**Background**
A maker of laser-cut wooden kits wants a model safe for hobby builders of 14 and up. It stands on a desk, keeps small things, and opens with a code on a dial. People buy it to build it, to watch it work and to show it. It is no security product and carries no burglary or fire rating.

**Goals**
- At least 500 possible codes, with the owner choosing one while building. One wrong digit keeps the door shut.
- Clearing the lock before dialling takes two turns at most, and the dial never needs more than 0.15 N m.
- Turning the dial sets something visible moving in the door.
- An owner who forgets the code can get in without breaking anything.
- The door opens by at least 80 degrees.

**Constraints**
- 20,000 kits a year, leaving the shop for no more than 14 euros each.
- With the door shut, at most 220 mm deep, 210 mm wide and 200 mm high, knobs included; at most 1.2 kg built.
- Clear space behind the lock at least 140 mm wide and 100 mm deep, for 2 kg at the bottom and 0.5 kg on a second level.
- No more than 175 pieces, put together without glue or tools.
- The locked door takes a 30 N pull. The open door takes 30 N down on its free corner, and 20 N on its free edge against its stop.
- Dry indoor use, about ten openings a day.
- The shop has no money for press tools. Its sheet stock varies by 0.2 mm in thickness, and its laser makes no clean separate hole under 2 mm.

The designer's answer:

**What the desk and the builder ask**

The depth has to be shared out first. The dial stands 32 mm in front of the carcass's front face, the lock reaches 44 mm behind it, and the store gets 115 mm. The back wall and its finger tips take the last 5 mm, which makes 196 mm. The carcass is 165 mm each way over its finger tips and 155 mm wide inside.

The hard loads are on the door. A 30 N pull at the small knob, 116 mm from the hinge pin, puts 30 x 116 / 132 = 26 N on the bolt. A push of 20 N on the wide-open door is worse, because the stop lies so close to the pin.

**One sheet, gripped only on its cut edges**

Everything flat is birch plywood of nominal 4 mm. In 6 mm the estimated 0.86 kg would grow by half, to about 1.3 kg, which is over the limit. In 3 mm a panel keeps only 42% of its bending stiffness.

The sheet varies by 0.2 mm, so no joint may rely on its thickness. Each pressed tab is 0.1 mm longer than its slot along the cut edge, and the slot is 4 mm wide for sheet of 3.8 to 4 mm. The walls join with seven 8 mm fingers an edge. Each finger ends in small ears that reach over the neighbouring wall.

**Three discs, and an axle that stands still**

Ten digits and three discs could give 1000 combinations, where two discs give only 100. Each disc has ten slots, and the builder sets the first two digits by where he presses in the pegs. The scale is keyed to the drive disc, so with an engraved zero the last digit would always be the same. It comes without one, and the builder marks the zero at any of the ten digits.

A peg's head is half a digit wide and stands wholly to the left of its slot's middle, seen from the face it enters with the slot at the top. Two meeting pegs take up 36 degrees, so each disc can lag the one before it by 324 degrees, and they still meet at whole digits. Without the two ends of that travel, where some wrong digits would open the lock, 8 x 8 x 10 = 640 codes remain. Heads a whole digit wide would leave 7 x 7 x 10 = 490, ten too few. The narrow head has a neck of 2.25 mm. If a disc jams at the dial's limit of 0.15 N m, the peg sees 150 / 16.5 = 9 N and its neck 9 x 3.7 / (4 x 2.25² / 6) = 10 MPa, which plywood carries. Three discs are gathered in 648 degrees. A fourth would need 972, more than two turns.

All three discs could ride on the dial's spindle, but its friction would drag the two that must stay put. Only the drive disc is pressed on the spindle. The two code discs run on a fixed axle held by the rear plate. Fixed spacer plates stand between the discs, and a plywood leaf presses on each code disc's rim with about 1 N.

**A fence that rides on one disc**

The fence is a strip lying across all three rims. If it rubbed on the code discs it would move them, so the drive disc is 66 mm across and the code discs 64. That holds the fence 1 mm clear of them until the drive disc's gate comes round. With a code disc one digit off, the fence drops onto that disc's plain rim and the lever turns by about 2.6 degrees. The bolt needs about 18 before the door can swing past.

A sliding bolt would need guides and a link. Here the bolt is the tail of a lever on the fence's own shaft. It laps the front frame by 5.5 mm, or 4.5 with the fence on a code disc. After 24 degrees it clears the frame by 1.8 mm, and by about 1.2 as the door swings past. A rubber band pulls the lever over. It costs less than a steel spring and needs no fixings. Turning the dial left brings a cam on the drive disc under the fence and locks again.

**Where a pull on the shut door goes**

The frame pushes the bolt back against the first spacer plate, and a short thrust plate in front stops the lever tipping. That puts about 37 N on the spacer's end, 28 mm beyond its tabs: 37 x 28 / (32.5 x 4² / 6) = 12 MPa across the fence window, which plywood carries. Two cross plates hold all the fixed plates and hook into the door's inner plate with a 2.5 mm slide. The small knob, running in the face frame, keeps them from sliding back.

**A wooden pin for the door**

Metal hinges and screws would cost money and need a screwdriver. Instead, four plywood eyes on the door and eight on the frame turn on one 3 mm maple dowel. The stop bears 7.8 mm from the pin, so 20 N at the free edge becomes 20 x 136 / 7.8 = 349 N, or 87 N an eye if all four share it. The neck of an eye then sees about 16 MPa. The pin sees about 70 MPa if the load is taken at a point, against roughly 110 for sound maple.

Two collar rails shut the pin in. If the code is lost, the owner pulls out the upper rail and draws the pin.

**Something to watch, and something to look at**

A 16-tooth gear on the spindle drives four idlers and a 36-tooth ring between the door plates. The ring turns against the dial at 16/36 of its speed, and its marks pass behind windows. Module 2 with generous backlash suits laser-cut teeth.

Raised panels and border plates clad the top and sides, held by ribs and clips. Each clad face costs 21 pieces. The kit has 158, so cladding the back as well would make 179. The back stays plain.

**Cutting, drilling and buying**

There are 53 different outlines, which rules out press tools, so the laser cuts them all. Small pieces nest in the offcuts. Scale and ring marks are engraved in the same set-up as the cut, so that they stay true to the outline. The eight posts that carry the door's 2 mm rods need 1.9 mm holes, and these are drilled. Maple dowels and an office rubber band are bought.

**Building it**

1. Join shelf, side walls, floor, top and back, then the front frame with its eyes and their cotter pin.
2. Add the cladding, the collar's upright and the lower rail.
3. Build the door from its outer plate: keys, face frame, foot, dial, gears, inner plate, drive disc.
4. Stack the lock on its rear plate, hook it into the door and press on the small knob. Add cage plates, band, rear frame and fixing bar.
5. Hang the door, drop in the pin and press in the upper rail.

The builder rubs all sliding faces with candle wax.

**Against the brief**

- Size: met, 196 x 185 x 175 mm against 220 x 210 x 200.
- Mass: 0.86 kg by estimate, against 1.2; to be weighed.
- Store: met, 155 mm wide and 115 deep at the bottom, against 140 and 100. The shelf has the full 100 mm that the second level needs, which leaves 15 to the lock.
- Contents: met. A 20 N load at mid-floor gives about 2 MPa, and 5 N on the shelf under 1.
- Pieces: met, 158 of at most 175. Building without glue or tools is to be tried on a first batch.
- Codes: met, 8 x 8 x 10 = 640 against 500, chosen by the builder. Changing one later means taking the lock apart.
- One wrong digit: met for these 640 codes once the dial rests, where the lever turns at most about 6 degrees of the 18 needed, though a last turn that runs past the last digit frees the bolt in passing. Whether the maker takes that is still to be asked. The lock can also be built to the other 360, but there a disc stops at one end of its 324 degrees, and certain wrong digits still open the lock. The instructions rule these out: the second digit may not be one or two above the first, nor the third the same as the second or one below it, with 0 following 9.
- Clearing: met, 2 x 324 = 648 degrees of the 720 allowed.
- Dial torque: to be tested. I estimate 0.11 N m waxed, but a band pulling over about 3.7 N would use up the limit. Unwaxed it is missed, at about 0.2, so the instructions must also have the wax renewed before it wears off.
- Visible movement: met by the ring, which turns 160 degrees behind its windows for each turn of the dial.
- Forgotten code: met by the rail and pin, so anyone else can get in that way too.
- Door angle: met, 93.5 degrees against 80. The open door's lock still stands in front of the opening and leaves about 84 mm for a straight reach in.
- 30 N pull: to be tested. The plates carry it, but the small knob and the front frame hold by press fit alone. A hard knock with the door facing down, by estimate 15 g, could start the frame out of its joints. Whichever of the two slips needs a tighter fit or a catch.
- 30 N on the corner: the joints are to be tested. The outer eyes see only 30 x 136 / 112 = 36 N sideways, but this also pulls on the front frame's press fit. On its carcass alone the safe would tip forward first with the door wide open, and when empty even with the door half open. So a foot on the door's free lower corner reaches past the lower rail to 1.5 mm above the desk; the hinge's play lets it sag by about 0.8. With the door wide open the load then lies 15.5 mm outside the line from the foot to the carcass's far front corner. It tips with 30 x 15.5 = 465 N mm, and the empty carcass holds with about 6 x 119 = 714. The foot needs desk under it, so the instructions tell the owner to stand the safe a door's width back from the edge.
- 20 N against the stop: to be tested, since the pin's margin is thin. If only two eyes took the load, the pin could see about 140 MPa and break. Unless the load is shown to be shared, the pin must be thicker or the stop farther from it.
- Ten openings a day: to be tested for wear of wax, band and leaves. Dry rooms suit bare plywood, but whether the press fits keep their grip there is not shown and needs a trial too.
- Cost: not costed. One sheet thickness, no metal, nested offcuts and a plain back serve it. Sheet, laser time, drilling and packing have yet to be priced against the 14 euros, and the laser hours for 20,000 kits a year worked out.

Every press fit depends on the laser's kerf, so each batch of sheet starts with a fit coupon.

Release waits until the corner is loaded, the codes are tried and the other open points above are settled.

design.py (build123d, millimetres) builds the pieces and their assembly, and ends with product, the parts list, where each made piece names the folder of its shop programs. Its other words: bodies: what moves as one, the first standing still; joins: how the copies of a body hold; joints: a tree, each at 0 in the pose drawn; after: joints that move first; stops: copies that meet at the end of a range; couples: gears, screws, belts and cables; followers: pushed along until they touch; springs: their two ends; order: each copy with the way it comes from, and how far; show: about six seconds of the product at work; pushed: stays until it is moved on; limbs: a latch, tab or flap that bends as part of its piece; carries: the load of its use; yearly: how many are made in a year; spec: the ratings, loads, sizes and flows of such a product. Part 1 of 2:

FILE: design.py
"""Plywood model safe with a three-disc combination lock. The made pieces are cut flat from one thickness, and pressed or hooked together without glue."""
from itertools import accumulate
from math import acos, ceil, cos, degrees, pi, radians, sin, sqrt, tan

from build123d import *


T = 4  # birch plywood, sanded and sorted to 3.8 to 4; joints grip on cut sizes, never on the thickness
FIT, LEAD_IN = 0.1, 0.5  # a slot is this much shorter than its tab, and the tab's tip is rounded
PLAY, BUSH_PLAY = 0.25, 0.2  # each side of what moves; all that slides is waxed
SLIDE, LIP = 2.5, 4  # length and height of the lip of a hooked tab
TICK_W, TICK_DEPTH = 0.15, 0.3
# Each piece is cut free, without the bridges that would keep it in its board

# Carcass, from its centre
HALF = 81.5
INNER = HALF - T
FINGER, FINGER_PITCH, FINGERS, PROUD, EAR = 8, 23.5, 7, 1, 0.4
TIPS = HALF + PROUD
OPENING = 61
FLOOR_SLOT, FLOOR_SLOTS = 8, ((-40, -45), (-40, 45))
SHELF_Z, SHELF_FRONT = 29, -22.5
SHELF_TAB, SHELF_TABS = 10, (14, 68)
COLLAR, COLLAR_DEPTH = 68, 13
RELIEF_R, RELIEF_INSET = 0.8, 1
RAIL_TABS = ((-58.5, 8), (-20, 16), (20, 16), (58.5, 8))  # place, width
STILE_TABS = ((-60, 8), (-20, 8), (20, 8), (60, 8))

# Cladding, from the centre of a face, in the plane of the finger tips
BORDER_NARROW, BORDER_WIDE, BORDER_STEP, MITRE = 59, 54.5, 35, 4
PANEL, PANEL_R, PANEL_LIFT = 38, 5, 3
RIB_OFFSET, RIB_JAW, RIB_END, RIB_HEIGHT, RIB_HOOK = 22, 33, 76, 8.5, 10
RIB_TAB, RIB_TABS = 8, (46, 67)
CLIP_W, CLIP_H, CLIP_STEM, CLIPS = 13, 3.5, 5.6, (87.5, 101)

# Door, from the dial's centre on the back of the inner plate
DIAL_X = -3
DOOR_HALF_W, DOOR_HALF_H, INNER_EDGE, GAP = 70, 66.5, -64, 4.6
OUTER_Y = -2 * T - GAP
FACE_Y, GAP_Y = OUTER_Y - T, -T - GAP / 2
DOOR_AJAR, DOOR_WIDE = 45, 93.5
PIVOT_X, PIVOT_Y, KNUCKLE_R, KNUCKLE_SHOULDER, LEAF_R = -66, -4.5, 3.6, 6, 4
PIN, PIN_SLIP, PIN_BORE, DOWEL_CHAMFER = 3, 3.2, 3.3, 0.3
COTTER_Y = T + PIN / 2 - PIVOT_Y
LEAF_X, LEAF_Z, LEAF_TAB = -54, 27, 5
KEY_LENGTH, KEY_TAB, KEY_SPAN, KEY_X, KEY_Z = 66, 6, 54, 63, 56
CORNER_NEAR, CORNER_STEP, CORNER_FAR, CORNER_INSET = 38, 48, 57, 3
FACE_R, BOSS_R, ISLAND_R, LOBE_R = 56.5, 13, 25, 4
FACE_LEG, FACE_WAIST = 14, -48
ARC_WINDOW, SIDE_WINDOW, SPOKE, BOSS_SPOKE = (33.5, 47), (30.5, 32.5), 7, 11.5
HOOK_X, HOOK_Z, HOOK_W, HOOK_LIP = -24, 48.5, 6, 3
FOOT_HALF, FOOT_FRONT, FOOT_BACK, FOOT_LIFT = 8, -8, -2, 1.5  # depths from the outer plate's front: the leg clears the lower collar rail, and its end the desk
POST_W, POST_EYE, POST_TAB, POST_INNER, ROD, ROD_DRILL = 7, 4.5, 4.5, 28, 2, 1.9
POST_ARC_R, POST_ARC = 1.7, 50  # the four slits round a rod are engraved, and its hole is drilled
SPOKES = ((90, 45), (33, 51.5), (-33, 51.5), (-90, 45))  # angle, radius of the outer post

# Shafts and knobs
WIDE_ARM, ARM, NARROW_ARM = 5.75, 5, 4.25  # half widths of a cross; each step is a shoulder
CROSS_BORE, BUSH_R, DIAL_BUSH_R, SHAFT_ROOM, PILOT = 11.3, 7.25, 8, 16.5, 1.5
SHAFT_TIP = 3.5
DIAL_HEAD = ((4, -3.5, 2), (6, -2, 1), (9, -2, 1.5), (9, 0))
SHAFT_HEAD = ((7, -3.5, 3), (7, 0))
SCALE_R, KNOB_R, HANDLE_R, KNOB_DISCS = 19, 12.2, 9.5, 3
SERRATIONS, SERRATION_R, SERRATION_DEPTH = 30, 0.9, 0.6
SHAFT_X = 50

# Gears between the door plates
MODULE, PRESSURE, BACKLASH = 2, 25, 0.4
SUN, IDLER, RING, RING_R, RING_TICKS = 16, 10, 36, 44, 80
IDLER_ORBIT, IDLER_ANGLES = MODULE * (SUN + IDLER) / 2, (45, 135, 225, 315)
GEAR_Y = GAP_Y - T / 2

# Lock: seven layers behind the door, fixed plates and discs in turn
BOLT_ROOM = 0.5  # more play between the bolt and the back of the front frame
LAYERS = [BOLT_ROOM + k * (T + PLAY) for k in range(7)]
PASSING = 1  # behind the drive disc and each side of the bolt lever's eye: both float and tilt as they pass the cross plates' edges
WINDOW_ROOM = 0.5  # each side of a code disc in the cross plates, so that the fixed plates alone guide it
DRIVE_Y = LAYERS[2] - PASSING - T
DIGITS, CODE = 10, (4, 0, 6)  # left to 4, right to 0, left to 6
DIGIT = 360 / DIGITS
DIAL_TURN = -3 * DIGIT
DRIVE_R, DISC_R = 33, 32  # the drive disc is the larger, and so holds the fence off the code discs
GATE_R = 24  # a gate's corners follow, as radius and angle
DRIVE_GATE = ((DRIVE_R, -4), (30.5, 2), (GATE_R, 10), (GATE_R, 35), (30, 41), (DRIVE_R, 110))  # cam, floor, flank, long slope
CODE_GATE = ((DISC_R, -2), (31, 8), (GATE_R, 5), (GATE_R, 38), (31, 44), (DISC_R, 54))  # steep flanks with eased corners
PEG_ORBIT, PEG_SHANK, PEG_DEPTH, PEG_H, PEG_ROOM = 16.5, 4.5, 3.5, 3.7, 20  # a shank never stands proud of its disc
PEG_HEAD = (PEG_ORBIT - T / 2) * tan(radians(DIGIT / 2))  # half a digit wide
SPRING_X, SPRING_POST, SPRING_LEAF, SPRING_FOOT = -43, 6, 1.8, -19
PAD_R, PAD_ANGLE, PRELOAD = 4, 160, 0.7  # the leaf is drawn as cut: the rim bends it back by the preload
PACK_Z, PACK_LEFT, PACK_RIGHT, PACK_DEPTH = 23, -49, 43, 33.5
PACK_TAB, CROSS_TABS = 6, (-40, 40)
PLATE_TABS = (-33, 30)  # clear of the discs' windows; the rear plate has the same
CROSS_HOOKS, HOOK_NECK = (-46, 41), 4.5  # left edges of the necks; the lips clear the ring gear
STUB_X, STUB_W, STUB_H = 25, 10, 3  # the front wall of the thrust plate's mortise reaches into the door
PLATE_FOOT, PLATE_END, PLATE_LOW, PLATE_HIGH = 40.5, 58, -14, 20
CAGE_Z, CAGE_HALF, CAGE_DEPTH, CAGE_NOTCH, CAGE_TAB, CAGE_TABS = 54, 20.5, 44, 15, 8, (-12, 12)
DOLLAR_STEM, DOLLAR_BOWL, DOLLAR_WAIST = 14, ((47, 42), (45, 9)), -6
COUNTER_LOW, COUNTER_HIGH, COUNTER_END, TAIL_Z, TAIL_IN, TAIL_OUT = 12, 33, 29.5, -18, 32, 55
BAR_W, BAR_SHOULDER, BAR_SHOULDER_H, BAR_PROUD = 18, 22, 6, 1
BAND_LENGTH, BAND_W, BAND_T = 127, 1.6, 0.8  # office band no. 22
BIGHT_R, BIGHT_ANGLE = 1, 155  # its two strands in the eye

# Lever, from its shaft
THROW, OVERLIFT = 24, 2
FENCE_Z, FENCE_SEAT, FENCE_JAW = 15, -2, -14.5
FENCE_BRIDGE = 4  # across the mouth of the bolt lever's jaw
FENCE_TIP = sqrt(DRIVE_R**2 - FENCE_Z**2) - SHAFT_X
FENCE_WINDOW = ((-1, 14), (-1, 20), (-21, 20), (-25, 15), (-28, 9), (-25.5, 4), (-8, 12))
LEVER_FRONT, LEVER_END, LEVER_TOP, LEVER_TIP = -10, 8.5, 22.5, (-3, -19)
BOLT_LOW, BOLT_HIGH = (16, 6), (19.5, 21)
EYE, EYE_R, EYE_HOLE = (7.5, 31), 5.5, 5.5

CUT = Mode.SUBTRACT
ALL_SIDES = (0, 90, 180, 270)


def polar(radius, angle):
    return Vector(radius * cos(radians(angle)), radius * sin(radians(angle)))


def shape(*corners):
    """A polygon; a third number rounds that corner."""
    with BuildSketch() as sketch:
        Polygon(*[corner[:2] for corner in corners], align=None)
        for x, y, *radius in corners:
            if radius:
                fillet(sketch.vertices().sort_by_distance((x, y, 0))[0], radius[0])
    return sketch.sketch


def both_sides(*corners):
    """A polygon that is symmetric about the y axis, from the corners of its right half."""
    return shape(*corners, *[(-x, *rest) for x, *rest in reversed(corners)])


def pairs(xs, y):
    return [(x, side * y) for x in xs for side in (-1, 1)]


def tabs(places, width, turn=0):
    """Each points away from the x axis."""
    with Locations(*[Rot(0, 0, turn) * Pos(x, y) * Rot(0, 0, 180 * (y < 0)) for x, y in places]):
        add(both_sides((width / 2, -T / 2), (width / 2, T / 2, LEAD_IN)))


def slots(places, width, turn=0):
    with Locations(*places):
        Rectangle(width - FIT, T, turn, mode=CUT)


def hooks(lefts, neck, turn=0):
    """Pushed through its slot and slid along, each catches behind the plate with its lip."""
    with Locations(*[Rot(0, 0, turn) * Pos(x, 0) for x in lefts]):
        add(shape((0, 0), (0, -T), (-SLIDE, -T, 1), (-SLIDE, -T - LIP, 1), (neck, -T - LIP, 1), (neck, 0)))


def holes(places, diameter):
    with Locations(*places):
        Circle(diameter / 2, mode=CUT)


def cross_hole(fork=ARM, blade=ARM, turn=0, fit=FIT):
    """The blade's lower arm is always the same, so a piece with a wider or narrower cross goes on one way only."""
    with Locations(Rot(0, 0, turn)):
        Rectangle(2 * fork - fit, T, mode=CUT)
        with Locations((0, (blade - ARM) / 2)):
            Rectangle(T, blade + ARM - fit, mode=CUT)


def ticks(marks):
    """Radial strokes on the upper face, from rows of (inner radius, outer radius, angles)."""
    with BuildSketch(Plane.XY.offset(T)) as sketch:
        for start, end, angles in marks:
            with Locations(*[Rot(0, 0, angle) * Pos((start + end) / 2, 0) for angle in angles]):
                Rectangle(end - start, TICK_W)
    return sketch.sketch


# Carcass
CLIP_PLACES = [Rot(0, 0, side + 45) * Pos(reach, 0) * Rot(0, 0, 90) for side in ALL_SIDES for reach in CLIPS]
EYE_LEVELS = (-KEY_Z, -LEAF_Z, LEAF_Z, KEY_Z)
KNUCKLE_LEVELS = [eye + side * (T + PLAY) for eye in EYE_LEVELS for side in (-1, 1)]


def finger_places(sides, reach):
    return [Rot(0, 0, side) * Pos(0, reach) * place for side in sides for place in GridLocations(FINGER_PITCH, 0, FINGERS, 1)]


def fingers(*sides):
    """Their ears reach over the neighbouring wall and tie it in."""
    with Locations(*finger_places(sides, INNER + T / 2)):
        Rectangle(FINGER, T)
    with Locations(*finger_places(sides, HALF + PROUD / 2)):
        Rectangle(FINGER + 2 * EAR, PROUD)


def notches(*sides):
    """Their flared mouths lead the fingers in."""
    half = (FINGER - FIT) / 2
    with Locations(*finger_places(sides, INNER)):
        add(both_sides((half, 0), (half, T), (half + LEAD_IN, T + PROUD)), mode=CUT)


def cladding_slots():
    slots([Rot(0, 0, side) * Pos(*place) for side in ALL_SIDES for place in pairs(RIB_TABS, RIB_OFFSET)], RIB_TAB)
    slots(CLIP_PLACES, CLIP_STEM)


def make_back():
    with BuildPart() as part:
        with BuildSketch():
            Rectangle(2 * INNER, 2 * INNER)
            fingers(*ALL_SIDES)
        extrude(amount=T)
    return part.part


def make_front_frame():
    with BuildPart() as part:
        add(make_back())
        with BuildSketch():
            Rectangle(2 * OPENING, 2 * OPENING)
            for side, row in ((0, RAIL_TABS), (180, RAIL_TABS), (270, STILE_TABS)):
                for x, width in row:
                    with Locations(Rot(0, 0, side) * Pos(x, COLLAR + T / 2)):
                        Rectangle(width - FIT, T)
                        with GridLocations(width - 2 * RELIEF_INSET, T, 2, 2):
                            Circle(RELIEF_R)
            with Locations(*[(DIAL_X + PIVOT_X, z) for z in KNUCKLE_LEVELS]):
                Rectangle(2 * KNUCKLE_R - FIT, T)
        extrude(amount=T, mode=CUT)
    return part.part


def make_side_wall():
    with BuildPart() as part:
        with BuildSketch():
            Rectangle(2 * TIPS, 2 * TIPS)
            notches(*ALL_SIDES)
            slots([(x, SHELF_Z) for x in SHELF_TABS], SHELF_TAB)
            cladding_slots()
        extrude(amount=T)
    return part.part


def deck():
    Rectangle(2 * TIPS, 2 * INNER)
    fingers(0, 180)
    notches(90, 270)


def make_floor():
    with BuildPart() as part:
        with BuildSketch():
            deck()
            slots(FLOOR_SLOTS, FLOOR_SLOT, 90)
        extrude(amount=T)
    return part.part


def make_top():
    with BuildPart() as part:
        with BuildSketch():
            deck()
            cladding_slots()
        extrude(amount=T)
    return part.part


def make_shelf():
    with BuildPart() as part:
        with BuildSketch():
            add(both_sides((INNER, SHELF_FRONT), (INNER, INNER)))
            tabs(pairs(SHELF_TABS, INNER + T / 2), SHELF_TAB, 90)
        extrude(amount=T)
    return part.part


def make_collar_rail():
    with BuildPart() as part:
        with BuildSketch():
            add(both_sides((COLLAR + T, -COLLAR_DEPTH), (COLLAR + T, 0)))
            for x, width in RAIL_TABS:
                tabs([(x, T / 2)], width)
        extrude(amount=T)
    return part.part


def make_collar_stile():
    """Hooked into the front frame; the rails keep it from sliding back."""
    with BuildPart() as part:
        with BuildSketch():
            add(both_sides((COLLAR, -COLLAR_DEPTH), (COLLAR, 0)))
            for x, width in STILE_TABS:
                hooks([x - (width - FIT) / 2], width - FIT - SLIDE - PLAY, 180)
        extrude(amount=T)
    return part.part


def make_knuckle():
    """A link through the front frame: its shoulder bears on the front, and the cotter in its second eye on the back."""
    with BuildPart() as part:
        with BuildSketch():
            SlotCenterPoint((0, COTTER_Y / 2), (0, 0), 2 * KNUCKLE_R)
            add(shape((KNUCKLE_R, 0), (KNUCKLE_SHOULDER, 1), (KNUCKLE_SHOULDER, -PIVOT_Y), (KNUCKLE_R, -PIVOT_Y)))
            holes([(0, 0), (0, COTTER_Y)], PIN_SLIP)
        extrude(amount=T)
    return part.part


# Cladding
def border(*inner_edge):
    with BuildPart() as part:
        with BuildSketch():
            add(both_sides(*inner_edge, (BORDER_NARROW - MITRE, BORDER_NARROW), (HALF - MITRE, HALF)))
            slots([(x, RIB_TABS[1]) for x in (-RIB_OFFSET, RIB_OFFSET)], RIB_TAB, 90)
        extrude(amount=T)
    return part.part


def make_narrow_border():
    return border()


def make_wide_border():
    return border((BORDER_STEP, BORDER_WIDE, 2), (BORDER_STEP, BORDER_NARROW, 1))


def make_panel():
    with BuildPart() as part:
        with BuildSketch():
            RectangleRounded(2 * PANEL, 2 * PANEL, PANEL_R)
        extrude(amount=T)
    return part.part


def rib(border_edge):
    """The jaw holds the panel, the tail holds the border plate down, and both tabs enter the wall."""
    low, high = PANEL_LIFT, PANEL_LIFT + T
    with BuildPart() as part:
        with BuildSketch():
            add(shape((RIB_JAW, -PROUD), (border_edge, -PROUD), (border_edge, T), (RIB_END, T), (RIB_END, RIB_HEIGHT, 4),
                      (PANEL + 6, RIB_HEIGHT, 3), (PANEL + 3, RIB_HOOK, 3), (RIB_JAW, RIB_HOOK, 2.5),
                      (RIB_JAW, high), (PANEL, high), (PANEL, low), (RIB_JAW, low)))
            with Locations(*[(x, 0) for x in RIB_TABS]):
                RectangleRounded(RIB_TAB, 2 * (T + PROUD), LEAD_IN)
            holes([(PANEL, low), (PANEL, high)], 2 * RELIEF_R)
        extrude(amount=T)
    return part.part


def make_narrow_rib():
    return rib(BORDER_NARROW)


def make_wide_rib():
    return rib(BORDER_WIDE)


def make_clip():
    with BuildPart() as part:
        with BuildSketch():
            add(both_sides((CLIP_STEM / 2, -PROUD - T, LEAD_IN), (CLIP_STEM / 2, T), (CLIP_W / 2, T), (CLIP_W / 2, T + CLIP_H, 3)))
        extrude(amount=T)
    return part.part


# Door
IDLER_PLACES = [polar(IDLER_ORBIT, angle) for angle in IDLER_ANGLES]
POST_PLACES = [Rot(0, 0, angle) * Pos(radius, 0) * Rot(0, 0, 90) for angle, outer in SPOKES for radius in (POST_INNER, outer)]
INDEX_MARK = [(SCALE_R + 1.5, POST_INNER - 3, [90])]


def dial_windows():
    """Two curved windows and a C-shaped one, through which the gears are seen."""
    with BuildSketch() as curved:
        Circle(ARC_WINDOW[1])
        Circle(ARC_WINDOW[0], mode=CUT)
        Rectangle(2 * FACE_R, 2 * BOSS_SPOKE, mode=CUT)
        split(bisect_by=Plane.YZ.offset(SPOKE))
    width, height = SIDE_WINDOW
    with BuildSketch() as windows:
        add(shape((-SPOKE, height), (-width, height, 6), (-width, -height, 6), (-SPOKE, -height)))
        Circle(ISLAND_R, mode=CUT)
        holes(IDLER_PLACES, 2 * LOBE_R)
        add(curved.sketch)
    return windows.sketch


def door_holes(bush_r):
    """What both door plates share: the dial's bearing, room for the lever's shaft, keys, foot and hinge leaves."""
    holes([(0, 0)], 2 * (bush_r + BUSH_PLAY))
    holes([(SHAFT_X, 0)], SHAFT_ROOM)
    slots(GridLocations(KEY_SPAN, 2 * KEY_Z, 2, 2), KEY_TAB)
    slots([*pairs([KEY_X], KEY_SPAN / 2), (KEY_X, -KEY_Z)], KEY_TAB, 90)
    slots(pairs([LEAF_X], LEAF_Z), LEAF_TAB)


def make_outer_plate():
    near, step, far = CORNER_NEAR, CORNER_STEP, CORNER_FAR
    corner = shape((far, far, 2), (near, far, 2), (near, step, 2), (near + 4, step, 1), (step, near + 4, 1), (step, near, 2), (far, near, 2))
    with BuildPart() as part:
        with BuildSketch():
            Rectangle(2 * DOOR_HALF_W, 2 * DOOR_HALF_H)
            with Locations(*[Pos(0, -CORNER_INSET if side < 180 else CORNER_INSET) * Rot(0, 0, side) for side in ALL_SIDES]):
                add(corner, mode=CUT)
            add(dial_windows(), mode=CUT)
            door_holes(DIAL_BUSH_R)
            holes(IDLER_PLACES, PIN - FIT)
            slots(pairs([HOOK_X], HOOK_Z), HOOK_W)
        extrude(amount=T)
    return part.part


def make_inner_plate():
    with BuildPart() as part:
        with BuildSketch():
            with Locations((INNER_EDGE, 0)):
                Rectangle(DOOR_HALF_W - INNER_EDGE, 2 * DOOR_HALF_H, align=(Align.MIN, Align.CENTER))
            with Locations(*[(PIVOT_X, z) for z in EYE_LEVELS]):
                Rectangle(2 * KNUCKLE_SHOULDER + 2, 3 * T + 2, mode=CUT)  # room for the knuckles
            door_holes(BUSH_R)
            for places, width in ((CROSS_HOOKS, HOOK_NECK), ([STUB_X - PLAY], STUB_W + PLAY)):
                with Locations(*pairs(places, PACK_Z + T / 2)):
                    Rectangle(width + SLIDE + PLAY, T, align=(Align.MIN, Align.CENTER), mode=CUT)
            slots(pairs(CAGE_TABS, CAGE_Z + T / 2), CAGE_TAB)
        extrude(amount=T)
    return part.part


def make_face_frame():
    ear, ledge = HOOK_X + HOOK_W / 2, HOOK_Z - T / 2
    foot, high, low = LEAF_X - LEAF_TAB, LEAF_Z + FACE_LEG / 2, LEAF_Z - FACE_LEG / 2
    with BuildPart() as part:
        with BuildSketch():
            Circle(FACE_R)
            split(bisect_by=Plane.YZ)
            add(shape((0, 0), (0, FACE_R), (ear + 6, FACE_R, 3), (ear, FACE_R - 6, 2), (ear, ledge), (ear - 12, ledge, 2), (FACE_WAIST + 3, high, 2),
                      (foot, high), (foot, low), (FACE_WAIST, low, 5), (FACE_WAIST, 0)))
            mirror(about=Plane.XZ)
            with Locations((SHAFT_X, 0)):
                Circle(BOSS_R)
                Circle(HANDLE_R + PLAY, mode=CUT)  # the handle's bearing
            Circle(SCALE_R + PLAY, mode=CUT)
            holes(IDLER_PLACES, PIN - FIT)
            add(dial_windows(), mode=CUT)
            slots(POST_PLACES, POST_TAB)
            slots(pairs([LEAF_X], LEAF_Z), LEAF_TAB)
        extrude(amount=T)
        extrude(ticks(INDEX_MARK), -TICK_DEPTH, mode=CUT)
    return part.part


def make_door_key():
    with BuildPart() as part:
        with BuildSketch():
            Rectangle(KEY_LENGTH, GAP)
            tabs(pairs((-KEY_SPAN / 2, KEY_SPAN / 2), (GAP + T) / 2), KEY_TAB)
        extrude(amount=T)
    return part.part


def hinge_arm(end):
    """Lies between the door plates, with an eye for the hinge pin. Four of them share the load when the door meets its stop."""
    with Locations((PIVOT_X, 0)):
        Rectangle(end - PIVOT_X, GAP, align=(Align.MIN, Align.CENTER))
    with Locations((PIVOT_X, PIVOT_Y - GAP_Y)):
        Circle(LEAF_R)
        Circle(PIN_BORE / 2, mode=CUT)


def make_hinge_key():
    with BuildPart() as part:
        add(make_door_key())
        with BuildSketch():
            hinge_arm(0)
        extrude(amount=T)
    return part.part


def make_hinge_leaf():
    with BuildPart() as part:
        with BuildSketch():
            hinge_arm(LEAF_X + LEAF_TAB)
            with Locations((LEAF_X, -T / 2)):
                RectangleRounded(LEAF_TAB, GAP + 3 * T, LEAD_IN)
        extrude(amount=T)
    return part.part

def make_hook():
    half = HOOK_W / 2
    with BuildPart() as part:
        with BuildSketch():
            add(shape((-half, 2 * T, LEAD_IN), (-half, -T, 2), (half + HOOK_LIP, -T, 2), (half + HOOK_LIP, 0), (half, 0), (half, 2 * T, LEAD_IN)))
        extrude(amount=T)
    return part.part


def make_foot():
    """Meets the desk when the open door is pressed down. Its tail grips both door plates and ends short of the inner plate's back."""
    end, tail, half = TIPS - KEY_Z - FOOT_LIFT, GAP + 2 * T - 1, KEY_TAB / 2
    with BuildPart() as part:
        with BuildSketch():
            add(shape((-FOOT_HALF, FOOT_FRONT, 3), (end, FOOT_FRONT, 2), (end, FOOT_BACK, 2), (FOOT_HALF, FOOT_BACK), (FOOT_HALF, 0),
                      (half, 0), (half, tail, LEAD_IN), (-half, tail, LEAD_IN), (-half, 0), (-FOOT_HALF, 0)))
        extrude(amount=T)
    return part.part


def make_post():
    with BuildPart() as part:
        with BuildSketch():
            add(both_sides((POST_W / 2, 0), (POST_W / 2, POST_EYE)))
            tabs([(0, -T / 2)], POST_TAB)
            with Locations((0, POST_EYE)):
                Circle(POST_W / 2)
                Circle(ROD_DRILL / 2, mode=CUT)
        extrude(amount=T)
        with BuildSketch(Plane.XY.offset(T)):
            with BuildLine():
                for side in ALL_SIDES:
                    CenterArc((0, POST_EYE), POST_ARC_R, side - POST_ARC / 2, POST_ARC)
            trace(line_width=TICK_W)
        extrude(amount=-TICK_DEPTH, mode=CUT)
    return part.part


def make_dowel(diameter, length):
    with BuildPart() as part:
        with BuildSketch():
            Circle(diameter / 2)
        extrude(amount=length)
        chamfer(part.edges().filter_by(GeomType.CIRCLE), DOWEL_CHAMFER)
    return part.part


# Gears: the dial turns the sun, and four idlers carry the ring and turn it the other way
RING_ANGLES = [k * 360 / RING_TICKS for k in range(RING_TICKS)]

RING_MARKS = [(RING_R - 4.5, RING_R - 1, RING_ANGLES[::4]), (RING_R - 3, RING_R - 1, [a for k, a in enumerate(RING_ANGLES) if k % 4])]


def toothed(teeth, below=1.1, above=0.85, thinned=BACKLASH / 2):
    """Involute teeth that reach so many modules below and above the pitch circle."""
    pitch, pressure = MODULE * teeth / 2, radians(PRESSURE)
    base, root, tip = pitch * cos(pressure), pitch - below * MODULE, pitch + above * MODULE
    low = max(base, root)

    def flank(radius):
        slope = acos(base / radius)
        return polar(radius, degrees((pi * MODULE / 2 - thinned) / (2 * pitch) + tan(pressure) - pressure - tan(slope) + slope))

    with BuildSketch() as tooth:
        with BuildLine():
            Line((0, 0), flank(low))
            ThreePointArc(flank(low), flank((low + tip) / 2), flank(tip))
            Line(flank(tip), (flank(tip).X, 0))
            mirror(about=Plane.XZ)
        make_face()
    with BuildSketch() as wheel:
        Circle(root)
        with PolarLocations(0, teeth):
            add(tooth.sketch)
    return wheel.sketch


def make_sun_gear():
    with BuildPart() as part:
        with BuildSketch():
            add(toothed(SUN))
            cross_hole()
        extrude(amount=T)
    return part.part


def make_idler():
    with BuildPart() as part:
        with BuildSketch():
            add(toothed(IDLER))
            Circle(PIN_BORE / 2, mode=CUT)
        extrude(amount=T)
    return part.part


def make_ring_gear():
    with BuildPart() as part:
        with BuildSketch():
            Circle(RING_R)
            add(toothed(RING, 0.8, 1.1, -BACKLASH / 2), mode=CUT)
        extrude(amount=T)
        extrude(ticks(RING_MARKS), -TICK_DEPTH, mode=CUT)
    return part.part


# Shafts: a blade and a fork, halved into each other, make a cross with a head. What is pressed on goes home against a head or a shoulder
KNOB_Y = FACE_Y - PLAY - KNOB_DISCS * T
HANDLE_Y = OUTER_Y - PLAY - KNOB_DISCS * T
SHAFT_Y, AXLE_Y = LAYERS[6] + T + PLAY, LAYERS[6] + T  # these two have their heads behind the rear plate
AXLE_BUSHES = 3
# Sections of a strip's edge: half width, and how far from the head it ends
SPINDLE = ((WIDE_ARM, GEAR_Y - KNOB_Y), (ARM, DRIVE_Y - KNOB_Y), (NARROW_ARM, DRIVE_Y + T + PILOT - KNOB_Y))  # shoulders for sun and drive disc
SHAFT = ((ARM, SHAFT_Y - HANDLE_Y - KNOB_DISCS * T), (NARROW_ARM, SHAFT_Y - HANDLE_Y + SHAFT_TIP))  # a shoulder for the handle
SHAFT_ROOT = SHAFT_Y - HANDLE_Y - KNOB_DISCS * T / 2  # the slots meet in the middle of the handle, so that it grips both strips where they are solid
AXLE = ((ARM, (AXLE_BUSHES + 1) * T + PILOT),)
SCALE_ANGLES = [90 + DIAL_TURN + DIGIT * (CODE[2] - k / 4) for k in range(4 * DIGITS)]
SCALE_MARKS = [(SCALE_R - 4, SCALE_R - 0.5, SCALE_ANGLES[::4]),  # digits, all alike: the builder marks one as zero
               (SCALE_R - 2.5, SCALE_R - 0.5, [a for k, a in enumerate(SCALE_ANGLES) if k % 4])]


def straight(sections):
    return ((ARM, sections[-1][1]),)


def strip(head, left, right, fork, tip=1, root=None):
    """A fork is slotted from its tip, a blade from its head; the slots end half way, or at the root given."""
    def edge(sections):
        starts = [0] + [end for _, end in sections]
        *corners, last = [(arm, y) for (arm, end), start in zip(sections, starts) for y in (start, end)]
        return [*head, *corners, (*last, tip)]

    length = left[-1][1]
    with BuildPart() as part:
        with BuildSketch():
            add(shape(*edge(right), *[(-x, *rest) for x, *rest in reversed(edge(left))]))
            with Locations((0, root or length / 2)):
                Rectangle(T, 2 * length, align=(Align.CENTER, Align.MIN if fork else Align.MAX), mode=CUT)
        extrude(amount=T)
    return part.part


def make_spindle_blade():
    """Its one straight edge keys the scale to the drive disc."""
    return strip(DIAL_HEAD, SPINDLE, straight(SPINDLE), fork=False)


def make_spindle_fork():
    return strip(DIAL_HEAD, SPINDLE, SPINDLE, fork=True)


def make_shaft_blade():
    return strip(SHAFT_HEAD, straight(SHAFT), straight(SHAFT), fork=False, tip=3, root=SHAFT_ROOT)


def make_shaft_fork():
    return strip(SHAFT_HEAD, SHAFT, SHAFT, fork=True, tip=2, root=SHAFT_ROOT)


def make_axle_blade():
    return strip(SHAFT_HEAD, AXLE, AXLE, fork=False)


def make_axle_fork():
    return strip(SHAFT_HEAD, AXLE, AXLE, fork=True)


def keyed_disc(radius, *arms):
    with BuildPart() as part:
        with BuildSketch():
            Circle(radius)
            cross_hole(*arms)
        extrude(amount=T)
    return part.part


def make_bush():
    return keyed_disc(BUSH_R)


def make_dial_bush():
    return keyed_disc(DIAL_BUSH_R, WIDE_ARM, WIDE_ARM)


def make_handle_disc():
    return keyed_disc(HANDLE_R, NARROW_ARM)


def make_knob_disc():
    with BuildPart() as part:
        add(keyed_disc(KNOB_R, WIDE_ARM, WIDE_ARM))
        with BuildSketch():
            with PolarLocations(KNOB_R + SERRATION_R - SERRATION_DEPTH, SERRATIONS):
                Circle(SERRATION_R)
        extrude(amount=T, mode=CUT)
    return part.part


def make_dial_scale():
    with BuildPart() as part:
        add(keyed_disc(SCALE_R, WIDE_ARM, WIDE_ARM))
        extrude(ticks(SCALE_MARKS), -TICK_DEPTH, mode=CUT)
    return part.part


# Lock
LEAF_MIDDLE = -DISC_R - 1 - SPRING_LEAF / 2
SLOT_MARK = [(PEG_ORBIT - 7, PEG_ORBIT - 3, [0])]  # the peg slots are counted from here, to the left
BAND_HOOK = Vector(SHAFT_X, 0) + Vector(EYE) + polar(EYE_HOLE / 2 - BIGHT_R, BIGHT_ANGLE)


def disc_face(gate):
    """The rim winds from one corner of the gate to the next. The pegs' places in the ten slots set the code."""
    corners = [*gate, (gate[0][0], gate[0][1] + 360)]
    with BuildSketch() as face:
        with BuildLine():
            for (r0, a0), (r1, a1) in zip(corners, corners[1:]):
                ThreePointArc(polar(r0, a0), polar((r0 + r1) / 2, (a0 + a1) / 2), polar(r1, a1))
        make_face()
        slots(PolarLocations(PEG_ORBIT, DIGITS), PEG_SHANK, 90)
    return face.sketch


def make_code_disc():
    """Its gate has no cam: one digit off, the fence meets the plain rim."""
    with BuildPart() as part:
        with BuildSketch():
            add(disc_face(CODE_GATE))
            Circle(BUSH_R + BUSH_PLAY, mode=CUT)
        extrude(amount=T)
        extrude(ticks(SLOT_MARK), -TICK_DEPTH, mode=CUT)
    return part.part


def make_drive_disc():
    """Turning left, its cam lifts the lever and locks; turning right, its long slope lifts the fence off the code discs."""
    with BuildPart() as part:
        with BuildSketch():
            add(disc_face(DRIVE_GATE))
            cross_hole(NARROW_ARM, NARROW_ARM, -DIAL_TURN)
        extrude(amount=T)
        extrude(ticks(SLOT_MARK), -TICK_DEPTH, mode=CUT)
    return part.part


def make_peg():
    """Its head stands on one side of the slot's middle, so that two pegs meet at whole digits from either side."""
    half = PEG_SHANK / 2
    with BuildPart() as part:
        with BuildSketch():
            add(shape((-half, -PEG_DEPTH, LEAD_IN), (half, -PEG_DEPTH, LEAD_IN), (half, 0), (PEG_HEAD, 0), (PEG_HEAD, PEG_H), (0, PEG_H), (0, 0), (-half, 0)))
        extrude(amount=T)
    return part.part


def make_friction_spring():
    """The leaf presses its round pad on the rim with about 1 N, so that a code disc stays where its peg leaves it."""
    pad = polar(DISC_R + PAD_R - PRELOAD, PAD_ANGLE)
    left, right = SPRING_X - SPRING_POST / 2, SPRING_X + SPRING_POST / 2
    near, far = LEAF_MIDDLE + SPRING_LEAF / 2, LEAF_MIDDLE - SPRING_LEAF / 2
    with BuildPart() as part:
        with BuildSketch():
            add(shape((left, -PACK_Z), (near, -PACK_Z), (near, pad.Y), (far, pad.Y), (far, SPRING_FOOT, 1), (right, SPRING_FOOT, 1), (right, PACK_Z), (left, PACK_Z)))
            with Locations(pad):
                Circle(PAD_R)
            tabs(pairs([SPRING_X], PACK_Z + T / 2), T)
        extrude(amount=T)
    return part.part


def make_fence():
    """It lies across all three rims, and can drop only into three gates in line. The bolt lever's bridge lies in its notch and keeps it in the jaws."""
    with BuildPart() as part:
        with BuildSketch():
            front, rear = LAYERS[1], LAYERS[5] + T
            left, right = LEVER_FRONT - PLAY / 2, LEVER_FRONT + FENCE_BRIDGE + PLAY / 2
            add(shape((FENCE_TIP, front), (left, front, LEAD_IN), (left, LAYERS[2]), (right, LAYERS[2]), (right, front, LEAD_IN),
                      (FENCE_SEAT, front, LEAD_IN), (FENCE_SEAT, rear, 1), (FENCE_TIP, rear)))
        extrude(amount=T)
    return part.part


def make_fence_lever():
    """It slides on the cross shaft, and so finds its own place between two plates."""
    with BuildPart() as part:
        with BuildSketch():
            add(shape((FENCE_JAW, LEVER_TOP), (1, LEVER_TOP), (LEVER_END, BOLT_HIGH[1] - 3), (LEVER_END, -1), LEVER_TIP, (LEVER_FRONT, PLATE_LOW),
                      (LEVER_FRONT, FENCE_Z), (FENCE_SEAT, FENCE_Z), (FENCE_SEAT, FENCE_Z + T), (FENCE_JAW, FENCE_Z + T)))
            cross_hole(fit=-FIT)
        extrude(amount=T)
    return part.part


def make_bolt_lever():
    """A fence lever with the bolt, which lies behind the front frame, the eye for the band, and a bridge that holds the fence."""
    x, z = EYE
    with BuildPart() as part:
        add(make_fence_lever())
        with BuildSketch():
            add(shape((LEVER_END, BOLT_LOW[1]), BOLT_LOW, BOLT_HIGH, (x + EYE_R, BOLT_HIGH[1]), (x + EYE_R, z), (x - 2, z), (x - 2, LEVER_TOP), (0, LEVER_TOP)))
            with Locations(EYE):
                Circle(EYE_R)
                Circle(EYE_HOLE / 2, mode=CUT)
            with Locations((LEVER_FRONT, FENCE_Z)):
                Rectangle(FENCE_BRIDGE, T, align=(Align.MIN, Align.MIN))
        extrude(amount=T)
    return part.part


def fixed_plate(tab_places):
    """Stands between the cross plates, threaded on the lever's shaft."""
    left = tab_places[0] - PACK_TAB
    add(shape((left, -PACK_Z), (PLATE_FOOT, -PACK_Z), (PLATE_FOOT, PLATE_LOW), (PLATE_END, PLATE_LOW), (PLATE_END, PLATE_HIGH), (SHAFT_X, PACK_Z), (left, PACK_Z)))
    tabs(pairs(tab_places, PACK_Z + T / 2), PACK_TAB)
    holes([(SHAFT_X, 0)], CROSS_BORE)


def make_thrust_plate():
    """Keeps the bolt behind the front frame, and passes beside the drive disc when the lock is put on the door."""
    with BuildPart() as part:
        with BuildSketch():
            fixed_plate(PLATE_TABS[1:])
            Circle(DRIVE_R + 1, mode=CUT)
        extrude(amount=T)
    return part.part


def make_spacer_plate():
    """Keeps one disc from dragging the next; the pegs meet in its round opening, and the fence swings in its window."""
    with BuildPart() as part:
        with BuildSketch():
            fixed_plate(PLATE_TABS)
            Circle(PEG_ROOM, mode=CUT)
            with Locations((SHAFT_X, 0)):
                add(shape(*FENCE_WINDOW), mode=CUT)
        extrude(amount=T)
    return part.part


def make_rear_plate():
    """Holds the fixed axle of the two free discs."""
    with BuildPart() as part:
        with BuildSketch():
            fixed_plate(PLATE_TABS)
            cross_hole()
        extrude(amount=T)
    return part.part


def make_lower_cross_plate():
    """Its hooks go through the inner plate and slide toward the hinge; handle and rear frame keep them there. The drive disc enters its open notch."""
    notch, window = (ceil(sqrt(radius**2 - PACK_Z**2)) + 1 for radius in (DRIVE_R, DISC_R))
    toe = CROSS_HOOKS[1] + HOOK_NECK
    with BuildPart() as part:
        with BuildSketch():
            add(shape((PACK_LEFT, 0), (-notch - SLIDE, 0), (-notch - SLIDE, LAYERS[2]), (notch, LAYERS[2]), (notch, 0),
                      (toe, 0), (toe, LAYERS[0] + T), (PACK_RIGHT, LAYERS[0] + T), (PACK_RIGHT, PACK_DEPTH), (PACK_LEFT, PACK_DEPTH)))
            hooks(CROSS_HOOKS, HOOK_NECK)
            with Locations((STUB_X, 0)):
                Rectangle(STUB_W, STUB_H, align=(Align.MIN, Align.MAX))
            tabs([(x, PACK_DEPTH + T / 2) for x in CROSS_TABS], PACK_TAB)
            with Locations(*[(0, y + T / 2) for y in LAYERS[3::2]]):
                Rectangle(2 * window, T + 2 * WINDOW_ROOM, mode=CUT)
            slots([(PLATE_TABS[1], LAYERS[0] + T / 2)] + [(x, y + T / 2) for x in PLATE_TABS for y in LAYERS[2::2]], PACK_TAB)
            slots([(SPRING_X, y + T / 2) for y in LAYERS[3::2]], T)
        extrude(amount=T)
    return part.part


def make_upper_cross_plate():
    """The floor of its notch stops the bolt lever's eye."""
    eye = Vector(EYE).rotate(Axis.Z, THROW)
    stop = SHAFT_X + eye.X - sqrt(EYE_R**2 - (eye.Y - PACK_Z - T) ** 2)
    with BuildPart() as part:
        add(make_lower_cross_plate())
        with BuildSketch():
            with Locations((stop, LAYERS[1] + T / 2)):
                Rectangle(SHAFT_X - stop, T + 2 * PASSING, align=(Align.MIN, Align.CENTER))
        extrude(amount=T, mode=CUT)
    return part.part


def make_cage_plate():
    notch = (CAGE_NOTCH - FIT) / 2
    with BuildPart() as part:
        with BuildSketch():
            add(both_sides((CAGE_HALF, 0), (CAGE_HALF, CAGE_DEPTH), (notch, CAGE_DEPTH, LEAD_IN), (notch, PACK_DEPTH)))
            tabs([(x, -T / 2) for x in CAGE_TABS], CAGE_TAB)
        extrude(amount=T)
    return part.part


def make_rear_frame():
    """A dollar sign: a stem, and on each side of it a bowl and a tail."""
    stem = DOLLAR_STEM
    with BuildSketch() as side:
        with BuildLine():
            crown = TangentArc((stem, CAGE_Z), DOLLAR_BOWL[0], tangent=(1, 0))
            bowl = TangentArc(*DOLLAR_BOWL, tangent=crown % 1)
            waist = TangentArc(DOLLAR_BOWL[1], (stem, DOLLAR_WAIST), tangent=bowl % 1)
            counter = ThreePointArc((stem, COUNTER_LOW), (COUNTER_END, (COUNTER_LOW + COUNTER_HIGH) / 2), (stem, COUNTER_HIGH))
            Line(waist @ 1, counter @ 0)
            Line(counter @ 1, crown @ 0)
        make_face()
        with BuildLine():
            outside = TangentArc((stem, -CAGE_Z), (TAIL_OUT, TAIL_Z), tangent=(1, 0))
            inside = TangentArc((stem, -COUNTER_HIGH), (TAIL_IN, TAIL_Z), tangent=(1, 0))
            Line(outside @ 0, inside @ 0)
            Line(outside @ 1, inside @ 1)
        make_face()
    with BuildPart() as part:
        with BuildSketch():
            Rectangle(2 * stem, 2 * CAGE_Z)
            tabs(pairs([0], CAGE_Z + T / 2), CAGE_NOTCH)
            with PolarLocations(0, 2):
                add(side.sketch)
            slots(pairs(CROSS_TABS, PACK_Z + T / 2), PACK_TAB)
        extrude(amount=T)
    return part.part


def make_fixing_bar():
    with BuildPart() as part:
        with BuildSketch():
            Rectangle(BAR_W, 2 * CAGE_Z)
            Rectangle(CAGE_NOTCH, 2 * (CAGE_Z + T + BAR_PROUD))
            with Locations(*pairs([0], CAGE_Z - BAR_SHOULDER_H / 2)):
                Rectangle(BAR_SHOULDER, BAR_SHOULDER_H)
        extrude(amount=T)
    return part.part


def make_rubber_band():
    """Passed through the lever's eye, with both its loops round the upper cage plate: stretched about 1.4 times when locked, 1.2 when open."""
    inside = shape((-CAGE_HALF, CAGE_Z), (BAND_HOOK.X, BAND_HOOK.Y), (CAGE_HALF, CAGE_Z + T), (-CAGE_HALF, CAGE_Z + T))
    with BuildSketch() as loop:
        offset(inside, BAND_T)
        add(inside, mode=CUT)
    with BuildPart() as part:
        with BuildSketch(Plane.XY.offset(-BAND_W), Plane.XY.offset(T)):
            add(loop.sketch)
        extrude(amount=BAND_W)
        with BuildSketch():
            with Locations(BAND_HOOK):
                Circle(BIGHT_R)
        extrude(amount=T)
    return part.part


# Places
STAND = Rot(90, 0, 0)  # stands a flat piece up, its upper face toward the front
FRONT_CENTRE = Pos(0, 0, TIPS)
CENTRE = FRONT_CENTRE * Pos(0, HALF)
NORMALS = ((1, 0, 0), (-1, 0, 0), (0, 0, 1))  # the clad faces: right, left, top
FACES = [CENTRE * Plane(Vector(normal) * TIPS, (0, 1, 0), normal).location for normal in NORMALS]
HINGE = FRONT_CENTRE * Pos(DIAL_X + PIVOT_X, PIVOT_Y)
DOOR = HINGE * Rot(0, 0, -DOOR_AJAR) * Pos(-PIVOT_X, -PIVOT_Y)
# The pegs' slots: drive disc; middle disc, front and rear, side by side so that their forces partly cancel at its bush; last disc
PEG_DIGITS = list(accumulate((3, CODE[1] - CODE[2] - 1, -1, CODE[0] - CODE[1] + 1)))
IDLER_PIN = 2 * T + GAP  # ends against the inner plate
HINGE_PIN, COTTER = 2 * COLLAR - 1, 2 * INNER - 1  # both slide in; the rails shut in the hinge pin, floor and top the cotter
SHORT_ROD, LONG_ROD = (outer - POST_INNER + T for _, outer in SPOKES[:2])


def on_door(front, x=0, z=0, turn=0):
    """A plate parallel to the door, with its front face at that depth."""
    return DOOR * Pos(x, front + T, z) * STAND * Rot(0, 0, turn)


def level(z, x=0, y=0, turn=0):
    """A plate square to the door, with its middle at that height."""
    return DOOR * Pos(x, y, z) * Rot(0, turn, 0) * Pos(0, 0, -T / 2)


def from_rear(x, y, turn=0):
    """A strip of a cross that has its head at the rear."""
    return level(0, x, y, turn) * Rot(0, 0, 180)


def on_edge(place):
    """A plate that stands on the face in which place lies, centred across its thickness."""
    return place * Pos(0, T / 2) * STAND


def peg_place(front, angle, rearward):
    return on_edge(on_door(front, turn=angle) * Pos(PEG_ORBIT, 0, T / 2) * Rot(180 * rearward, 0, 0) * Pos(0, 0, T / 2) * Rot(0, 0, 90))


def rib_places(*sides):
    return [on_edge(face * Rot(0, 0, side) * Pos(0, y)) for face in FACES for side in sides for y in (-RIB_OFFSET, RIB_OFFSET)]


if __name__ == "__main__":
    side_wall, rail, knuckle, panel, clip = make_side_wall(), make_collar_rail(), make_knuckle(), make_panel(), make_clip()
    narrow_border, wide_border, narrow_rib, wide_rib = make_narrow_border(), make_wide_border(), make_narrow_rib(), make_wide_rib()
    key, leaf, hook, post, idler, bush = make_hinge_key(), make_hinge_leaf(), make_hook(), make_post(), make_idler(), make_bush()
    knob, handle, disc, peg, lever = make_knob_disc(), make_handle_disc(), make_code_disc(), make_peg(), make_fence_lever()
    spacer, spring, cage = make_spacer_plate(), make_friction_spring(), make_cage_plate()

    short_rod, long_rod, idler_pin = make_dowel(ROD, SHORT_ROD), make_dowel(ROD, LONG_ROD), make_dowel(PIN, IDLER_PIN)
    rod_places = [on_door(FACE_Y, turn=angle) * Pos(POST_INNER - T / 2, 0, T + POST_EYE) * Rot(0, 90, 0) for angle, _ in SPOKES]
    assembly = Compound(children=[
        CENTRE * Pos(0, 0, -HALF) * Rot(0, 0, 90) * make_floor(),  # Floor-1
        *[CENTRE * Pos(x, 0) * Rot(0, 0, 90) * STAND * side_wall for x in (INNER, -HALF)],  # Side wall
        CENTRE * Pos(0, 0, INNER) * Rot(0, 0, 90) * make_top(),  # Top-1
        CENTRE * Pos(0, 0, SHELF_Z - T / 2) * make_shelf(),  # Shelf-1
        CENTRE * Pos(0, HALF) * STAND * make_back(),  # Back-1
        CENTRE * Pos(0, -INNER) * STAND * make_front_frame(),  # Front frame-1
        *[FRONT_CENTRE * Pos(0, 0, z) * rail for z in (-COLLAR - T, COLLAR)],  # Collar rail
        FRONT_CENTRE * Pos(COLLAR, 0) * Rot(0, 90, 0) * make_collar_stile(),  # Collar stile-1
        *[HINGE * Pos(0, 0, z - T / 2) * knuckle for z in KNUCKLE_LEVELS],  # Knuckle
        HINGE * Pos(0, 0, -HINGE_PIN / 2) * make_dowel(PIN, HINGE_PIN),  # Hinge pin-1
        HINGE * Pos(0, COTTER_Y, -COTTER / 2) * make_dowel(PIN, COTTER),  # Cotter-1
        *[face * Rot(0, 0, side - 90) * narrow_border for face in FACES for side in (0, 180)],  # Narrow border
        *[face * Rot(0, 0, side - 90) * wide_border for face in FACES for side in (90, 270)],  # Wide border
        *[face * Pos(0, 0, PANEL_LIFT) * panel for face in FACES],  # Panel
        *[place * narrow_rib for place in rib_places(0, 180)],  # Narrow rib

        *[place * wide_rib for place in rib_places(90, 270)],  # Wide rib
        *[on_edge(face * place) * clip for face in FACES for place in CLIP_PLACES],  # Clip
        on_door(OUTER_Y) * make_outer_plate(),  # Outer plate-1
        on_door(-T) * make_inner_plate(),  # Inner plate-1
        on_door(FACE_Y) * make_face_frame(),  # Face frame-1
        level(0, KEY_X, GAP_Y, 90) * make_door_key(),  # Door key-1
        *[level(z, y=GAP_Y) * key for z in (-KEY_Z, KEY_Z)],  # Hinge key
        *[level(z, y=GAP_Y) * leaf for z in (-LEAF_Z, LEAF_Z)],  # Hinge leaf
        *[level(z, HOOK_X, FACE_Y) * hook for z in (-HOOK_Z, HOOK_Z)],  # Hook
        level(-KEY_Z, KEY_X, OUTER_Y, 90) * make_foot(),  # Foot-1
        *[on_edge(on_door(FACE_Y - T) * place) * post for place in POST_PLACES],  # Post
        *[place * short_rod for place in rod_places[::3]],  # Short rod
        *[place * long_rod for place in rod_places[1:3]],  # Long rod
        *[on_door(-2 * T) * Pos(place) * idler_pin for place in IDLER_PLACES],  # Idler pin
        *[on_door(GEAR_Y, turn=angle) * Pos(IDLER_ORBIT, 0) * Rot(0, 0, 180 / IDLER) * idler for angle in IDLER_ANGLES],  # Idler
        on_door(GEAR_Y, turn=IDLER_ANGLES[0] + 180 / RING) * make_ring_gear(),  # Ring gear-1
        on_door(GEAR_Y) * make_sun_gear(),  # Sun gear-1
        level(0, y=KNOB_Y, turn=90) * make_spindle_blade(),  # Spindle blade-1
        level(0, y=KNOB_Y) * make_spindle_fork(),  # Spindle fork-1
        *[on_door(KNOB_Y + k * T) * knob for k in range(KNOB_DISCS)],  # Knob disc
        on_door(FACE_Y - PLAY) * make_dial_scale(),  # Dial scale-1
        on_door(OUTER_Y - PLAY) * make_dial_bush(),  # Dial bush-1
        *[on_door(y) * bush for y in (GEAR_Y + T, *[LAYERS[6] - T * (k + 1) for k in range(AXLE_BUSHES)])],  # Bush
        from_rear(SHAFT_X, SHAFT_Y, 90) * make_shaft_blade(),  # Shaft blade-1
        from_rear(SHAFT_X, SHAFT_Y) * make_shaft_fork(),  # Shaft fork-1
        *[on_door(HANDLE_Y + k * T, SHAFT_X) * handle for k in range(KNOB_DISCS)],  # Handle disc
        on_door(LAYERS[1], SHAFT_X) * make_bolt_lever(),  # Bolt lever-1
        *[on_door(y, SHAFT_X) * lever for y in LAYERS[3::2]],  # Fence lever
        level(FENCE_Z + T / 2, SHAFT_X) * make_fence(),  # Fence-1
        on_door(DRIVE_Y, turn=DIAL_TURN) * make_drive_disc(),  # Drive disc-1
        *[on_door(y) * disc for y in LAYERS[3::2]],  # Code disc
        peg_place(DRIVE_Y, DIAL_TURN + DIGIT * PEG_DIGITS[0], rearward=True) * peg,  # Peg-1
        peg_place(LAYERS[3], DIGIT * PEG_DIGITS[1], rearward=False) * peg,  # Peg-2
        peg_place(LAYERS[3], DIGIT * PEG_DIGITS[2], rearward=True) * peg,  # Peg-3
        peg_place(LAYERS[5], DIGIT * PEG_DIGITS[3], rearward=False) * peg,  # Peg-4
        on_door(LAYERS[0]) * make_thrust_plate(),  # Thrust plate-1
        *[on_door(y) * spacer for y in LAYERS[2:6:2]],  # Spacer plate
        on_door(LAYERS[6]) * make_rear_plate(),  # Rear plate-1
        from_rear(0, AXLE_Y, 90) * make_axle_blade(),  # Axle blade-1
        from_rear(0, AXLE_Y) * make_axle_fork(),  # Axle fork-1
        *[on_door(y) * spring for y in LAYERS[3::2]],  # Friction spring
        level(-PACK_Z - T / 2) * make_lower_cross_plate(),  # Lower cross plate-1
        level(PACK_Z + T / 2) * make_upper_cross_plate(),  # Upper cross plate-1
        *[level(side * (CAGE_Z + T / 2)) * cage for side in (-1, 1)],  # Cage plate
        on_door(PACK_DEPTH) * make_rear_frame(),  # Rear frame-1
        on_door(PACK_DEPTH + T) * make_fixing_bar(),  # Fixing bar-1
        on_door(LAYERS[1]) * make_rubber_band(),  # Rubber band-1
    ])


def copies(name, last, first=1):
    return [f"{name}-{k}" for k in range(first, last + 1)]


def cross(name):
    return [f"{name} blade-1", f"{name} fork-1"]


def pressed(these, those):
    return [[a, b, "press"] for a in these for b in those]


def spot(x=0, y=0, z=0):
    return list((DOOR * Pos(x, y, z)).position)


def heading(place, x=0, y=0):
    return list((place * Pos(x, y)).position - place.position)


def turning(name, x=0, z=0, **more):
    return {"name": name, "type": "hinge", "on": "door", "moves": name, "at": spot(x, 0, z), "axis": FRONT, **more}


def put(names, way, travel=20):
    return {"put": names, "from": list(way), "travel": travel}


def each(names, way, travel=20):
    return [put([name], way, travel) for name in names]


def group(name, first, steps, way, travel=20):
    return [{"group": name, "steps": [{"put": [first]}, *steps]}, put([f"@{name}"], way, travel)]


MADE = ["Floor", "Side wall", "Top", "Shelf", "Back", "Front frame", "Collar rail", "Collar stile", "Knuckle", "Narrow border", "Wide border",
        "Panel", "Narrow rib", "Wide rib", "Clip", "Outer plate", "Inner plate", "Face frame", "Door key", "Hinge key", "Hinge leaf", "Hook", "Foot", "Post",
        "Idler", "Ring gear", "Sun gear", "Spindle blade", "Spindle fork", "Knob disc", "Dial scale", "Dial bush", "Bush", "Shaft blade", "Shaft fork",
        "Handle disc", "Bolt lever", "Fence lever", "Fence", "Drive disc", "Code disc", "Peg", "Thrust plate", "Spacer plate", "Rear plate", "Axle blade",
        "Axle fork", "Friction spring", "Lower cross plate", "Upper cross plate", "Cage plate", "Rear frame", "Fixing bar"]
DOWELS = {"Hinge pin": (PIN, HINGE_PIN), "Cotter": (PIN, COTTER), "Idler pin": (PIN, IDLER_PIN), "Short rod": (ROD, SHORT_ROD), "Long rod": (ROD, LONG_ROD)}
FRONT, REAR = heading(DOOR, y=-1), heading(DOOR, y=1)
UP, DOWN = (0, 0, 1), (0, 0, -1)
WALLS = ["Side wall-1", "Side wall-2", "Top-1"]
KNUCKLES = copies("Knuckle", len(KNUCKLE_LEVELS))
DOOR_PLATES = ["Outer plate-1", "Inner plate-1"]
KEYS = ["Door key-1", *copies("Hinge key", 2), *copies("Hinge leaf", 2)]
RODS = ["Short rod-1", "Long rod-1", "Long rod-2", "Short rod-2"]
CROSS_PLATES = ["Lower cross plate-1", "Upper cross plate-1"]
SPRINGS = copies("Friction spring", 2)
FIXED_PLATES = ["Thrust plate-1", *copies("Spacer plate", 2), "Rear plate-1", *SPRINGS]
DISCS = ["Drive disc-1", "Code disc-1", "Code disc-2"]
LEVERS = ["Bolt lever-1", "Fence lever-1", "Fence lever-2"]
KNOB = [*copies("Knob disc", KNOB_DISCS), "Dial scale-1", "Dial bush-1"]
ON_SPINDLE = [*KNOB, "Sun gear-1", "Bush-1", "Drive disc-1"]
ON_AXLE = copies("Bush", AXLE_BUSHES + 1, 2)
HANDLE = copies("Handle disc", KNOB_DISCS)

cladding_joins, cladding_steps = [], []
for k, (wall, face, normal) in enumerate(zip(WALLS, FACES, NORMALS)):
    clips, borders, rib_steps = copies("Clip", 8 * k + 8, 8 * k + 1), [], []
    for kind, sides in (("Narrow", (0, 180)), ("Wide", (90, 270))):
        for n, side in enumerate(sides, 2 * k + 1):
            ribs = copies(f"{kind} rib", 2 * n, 2 * n - 1)
            borders.append(f"{kind} border-{n}")
            cladding_joins += pressed(ribs, [wall, borders[-1]])
            rib_steps.append(put(ribs, heading(face * Rot(0, 0, side), x=1)))
    cladding_joins += pressed(clips, [wall])
    cladding_steps += [put(borders, normal), put(clips, normal), *group(f"panel {k + 1}", f"Panel-{k + 1}", rib_steps, normal)]
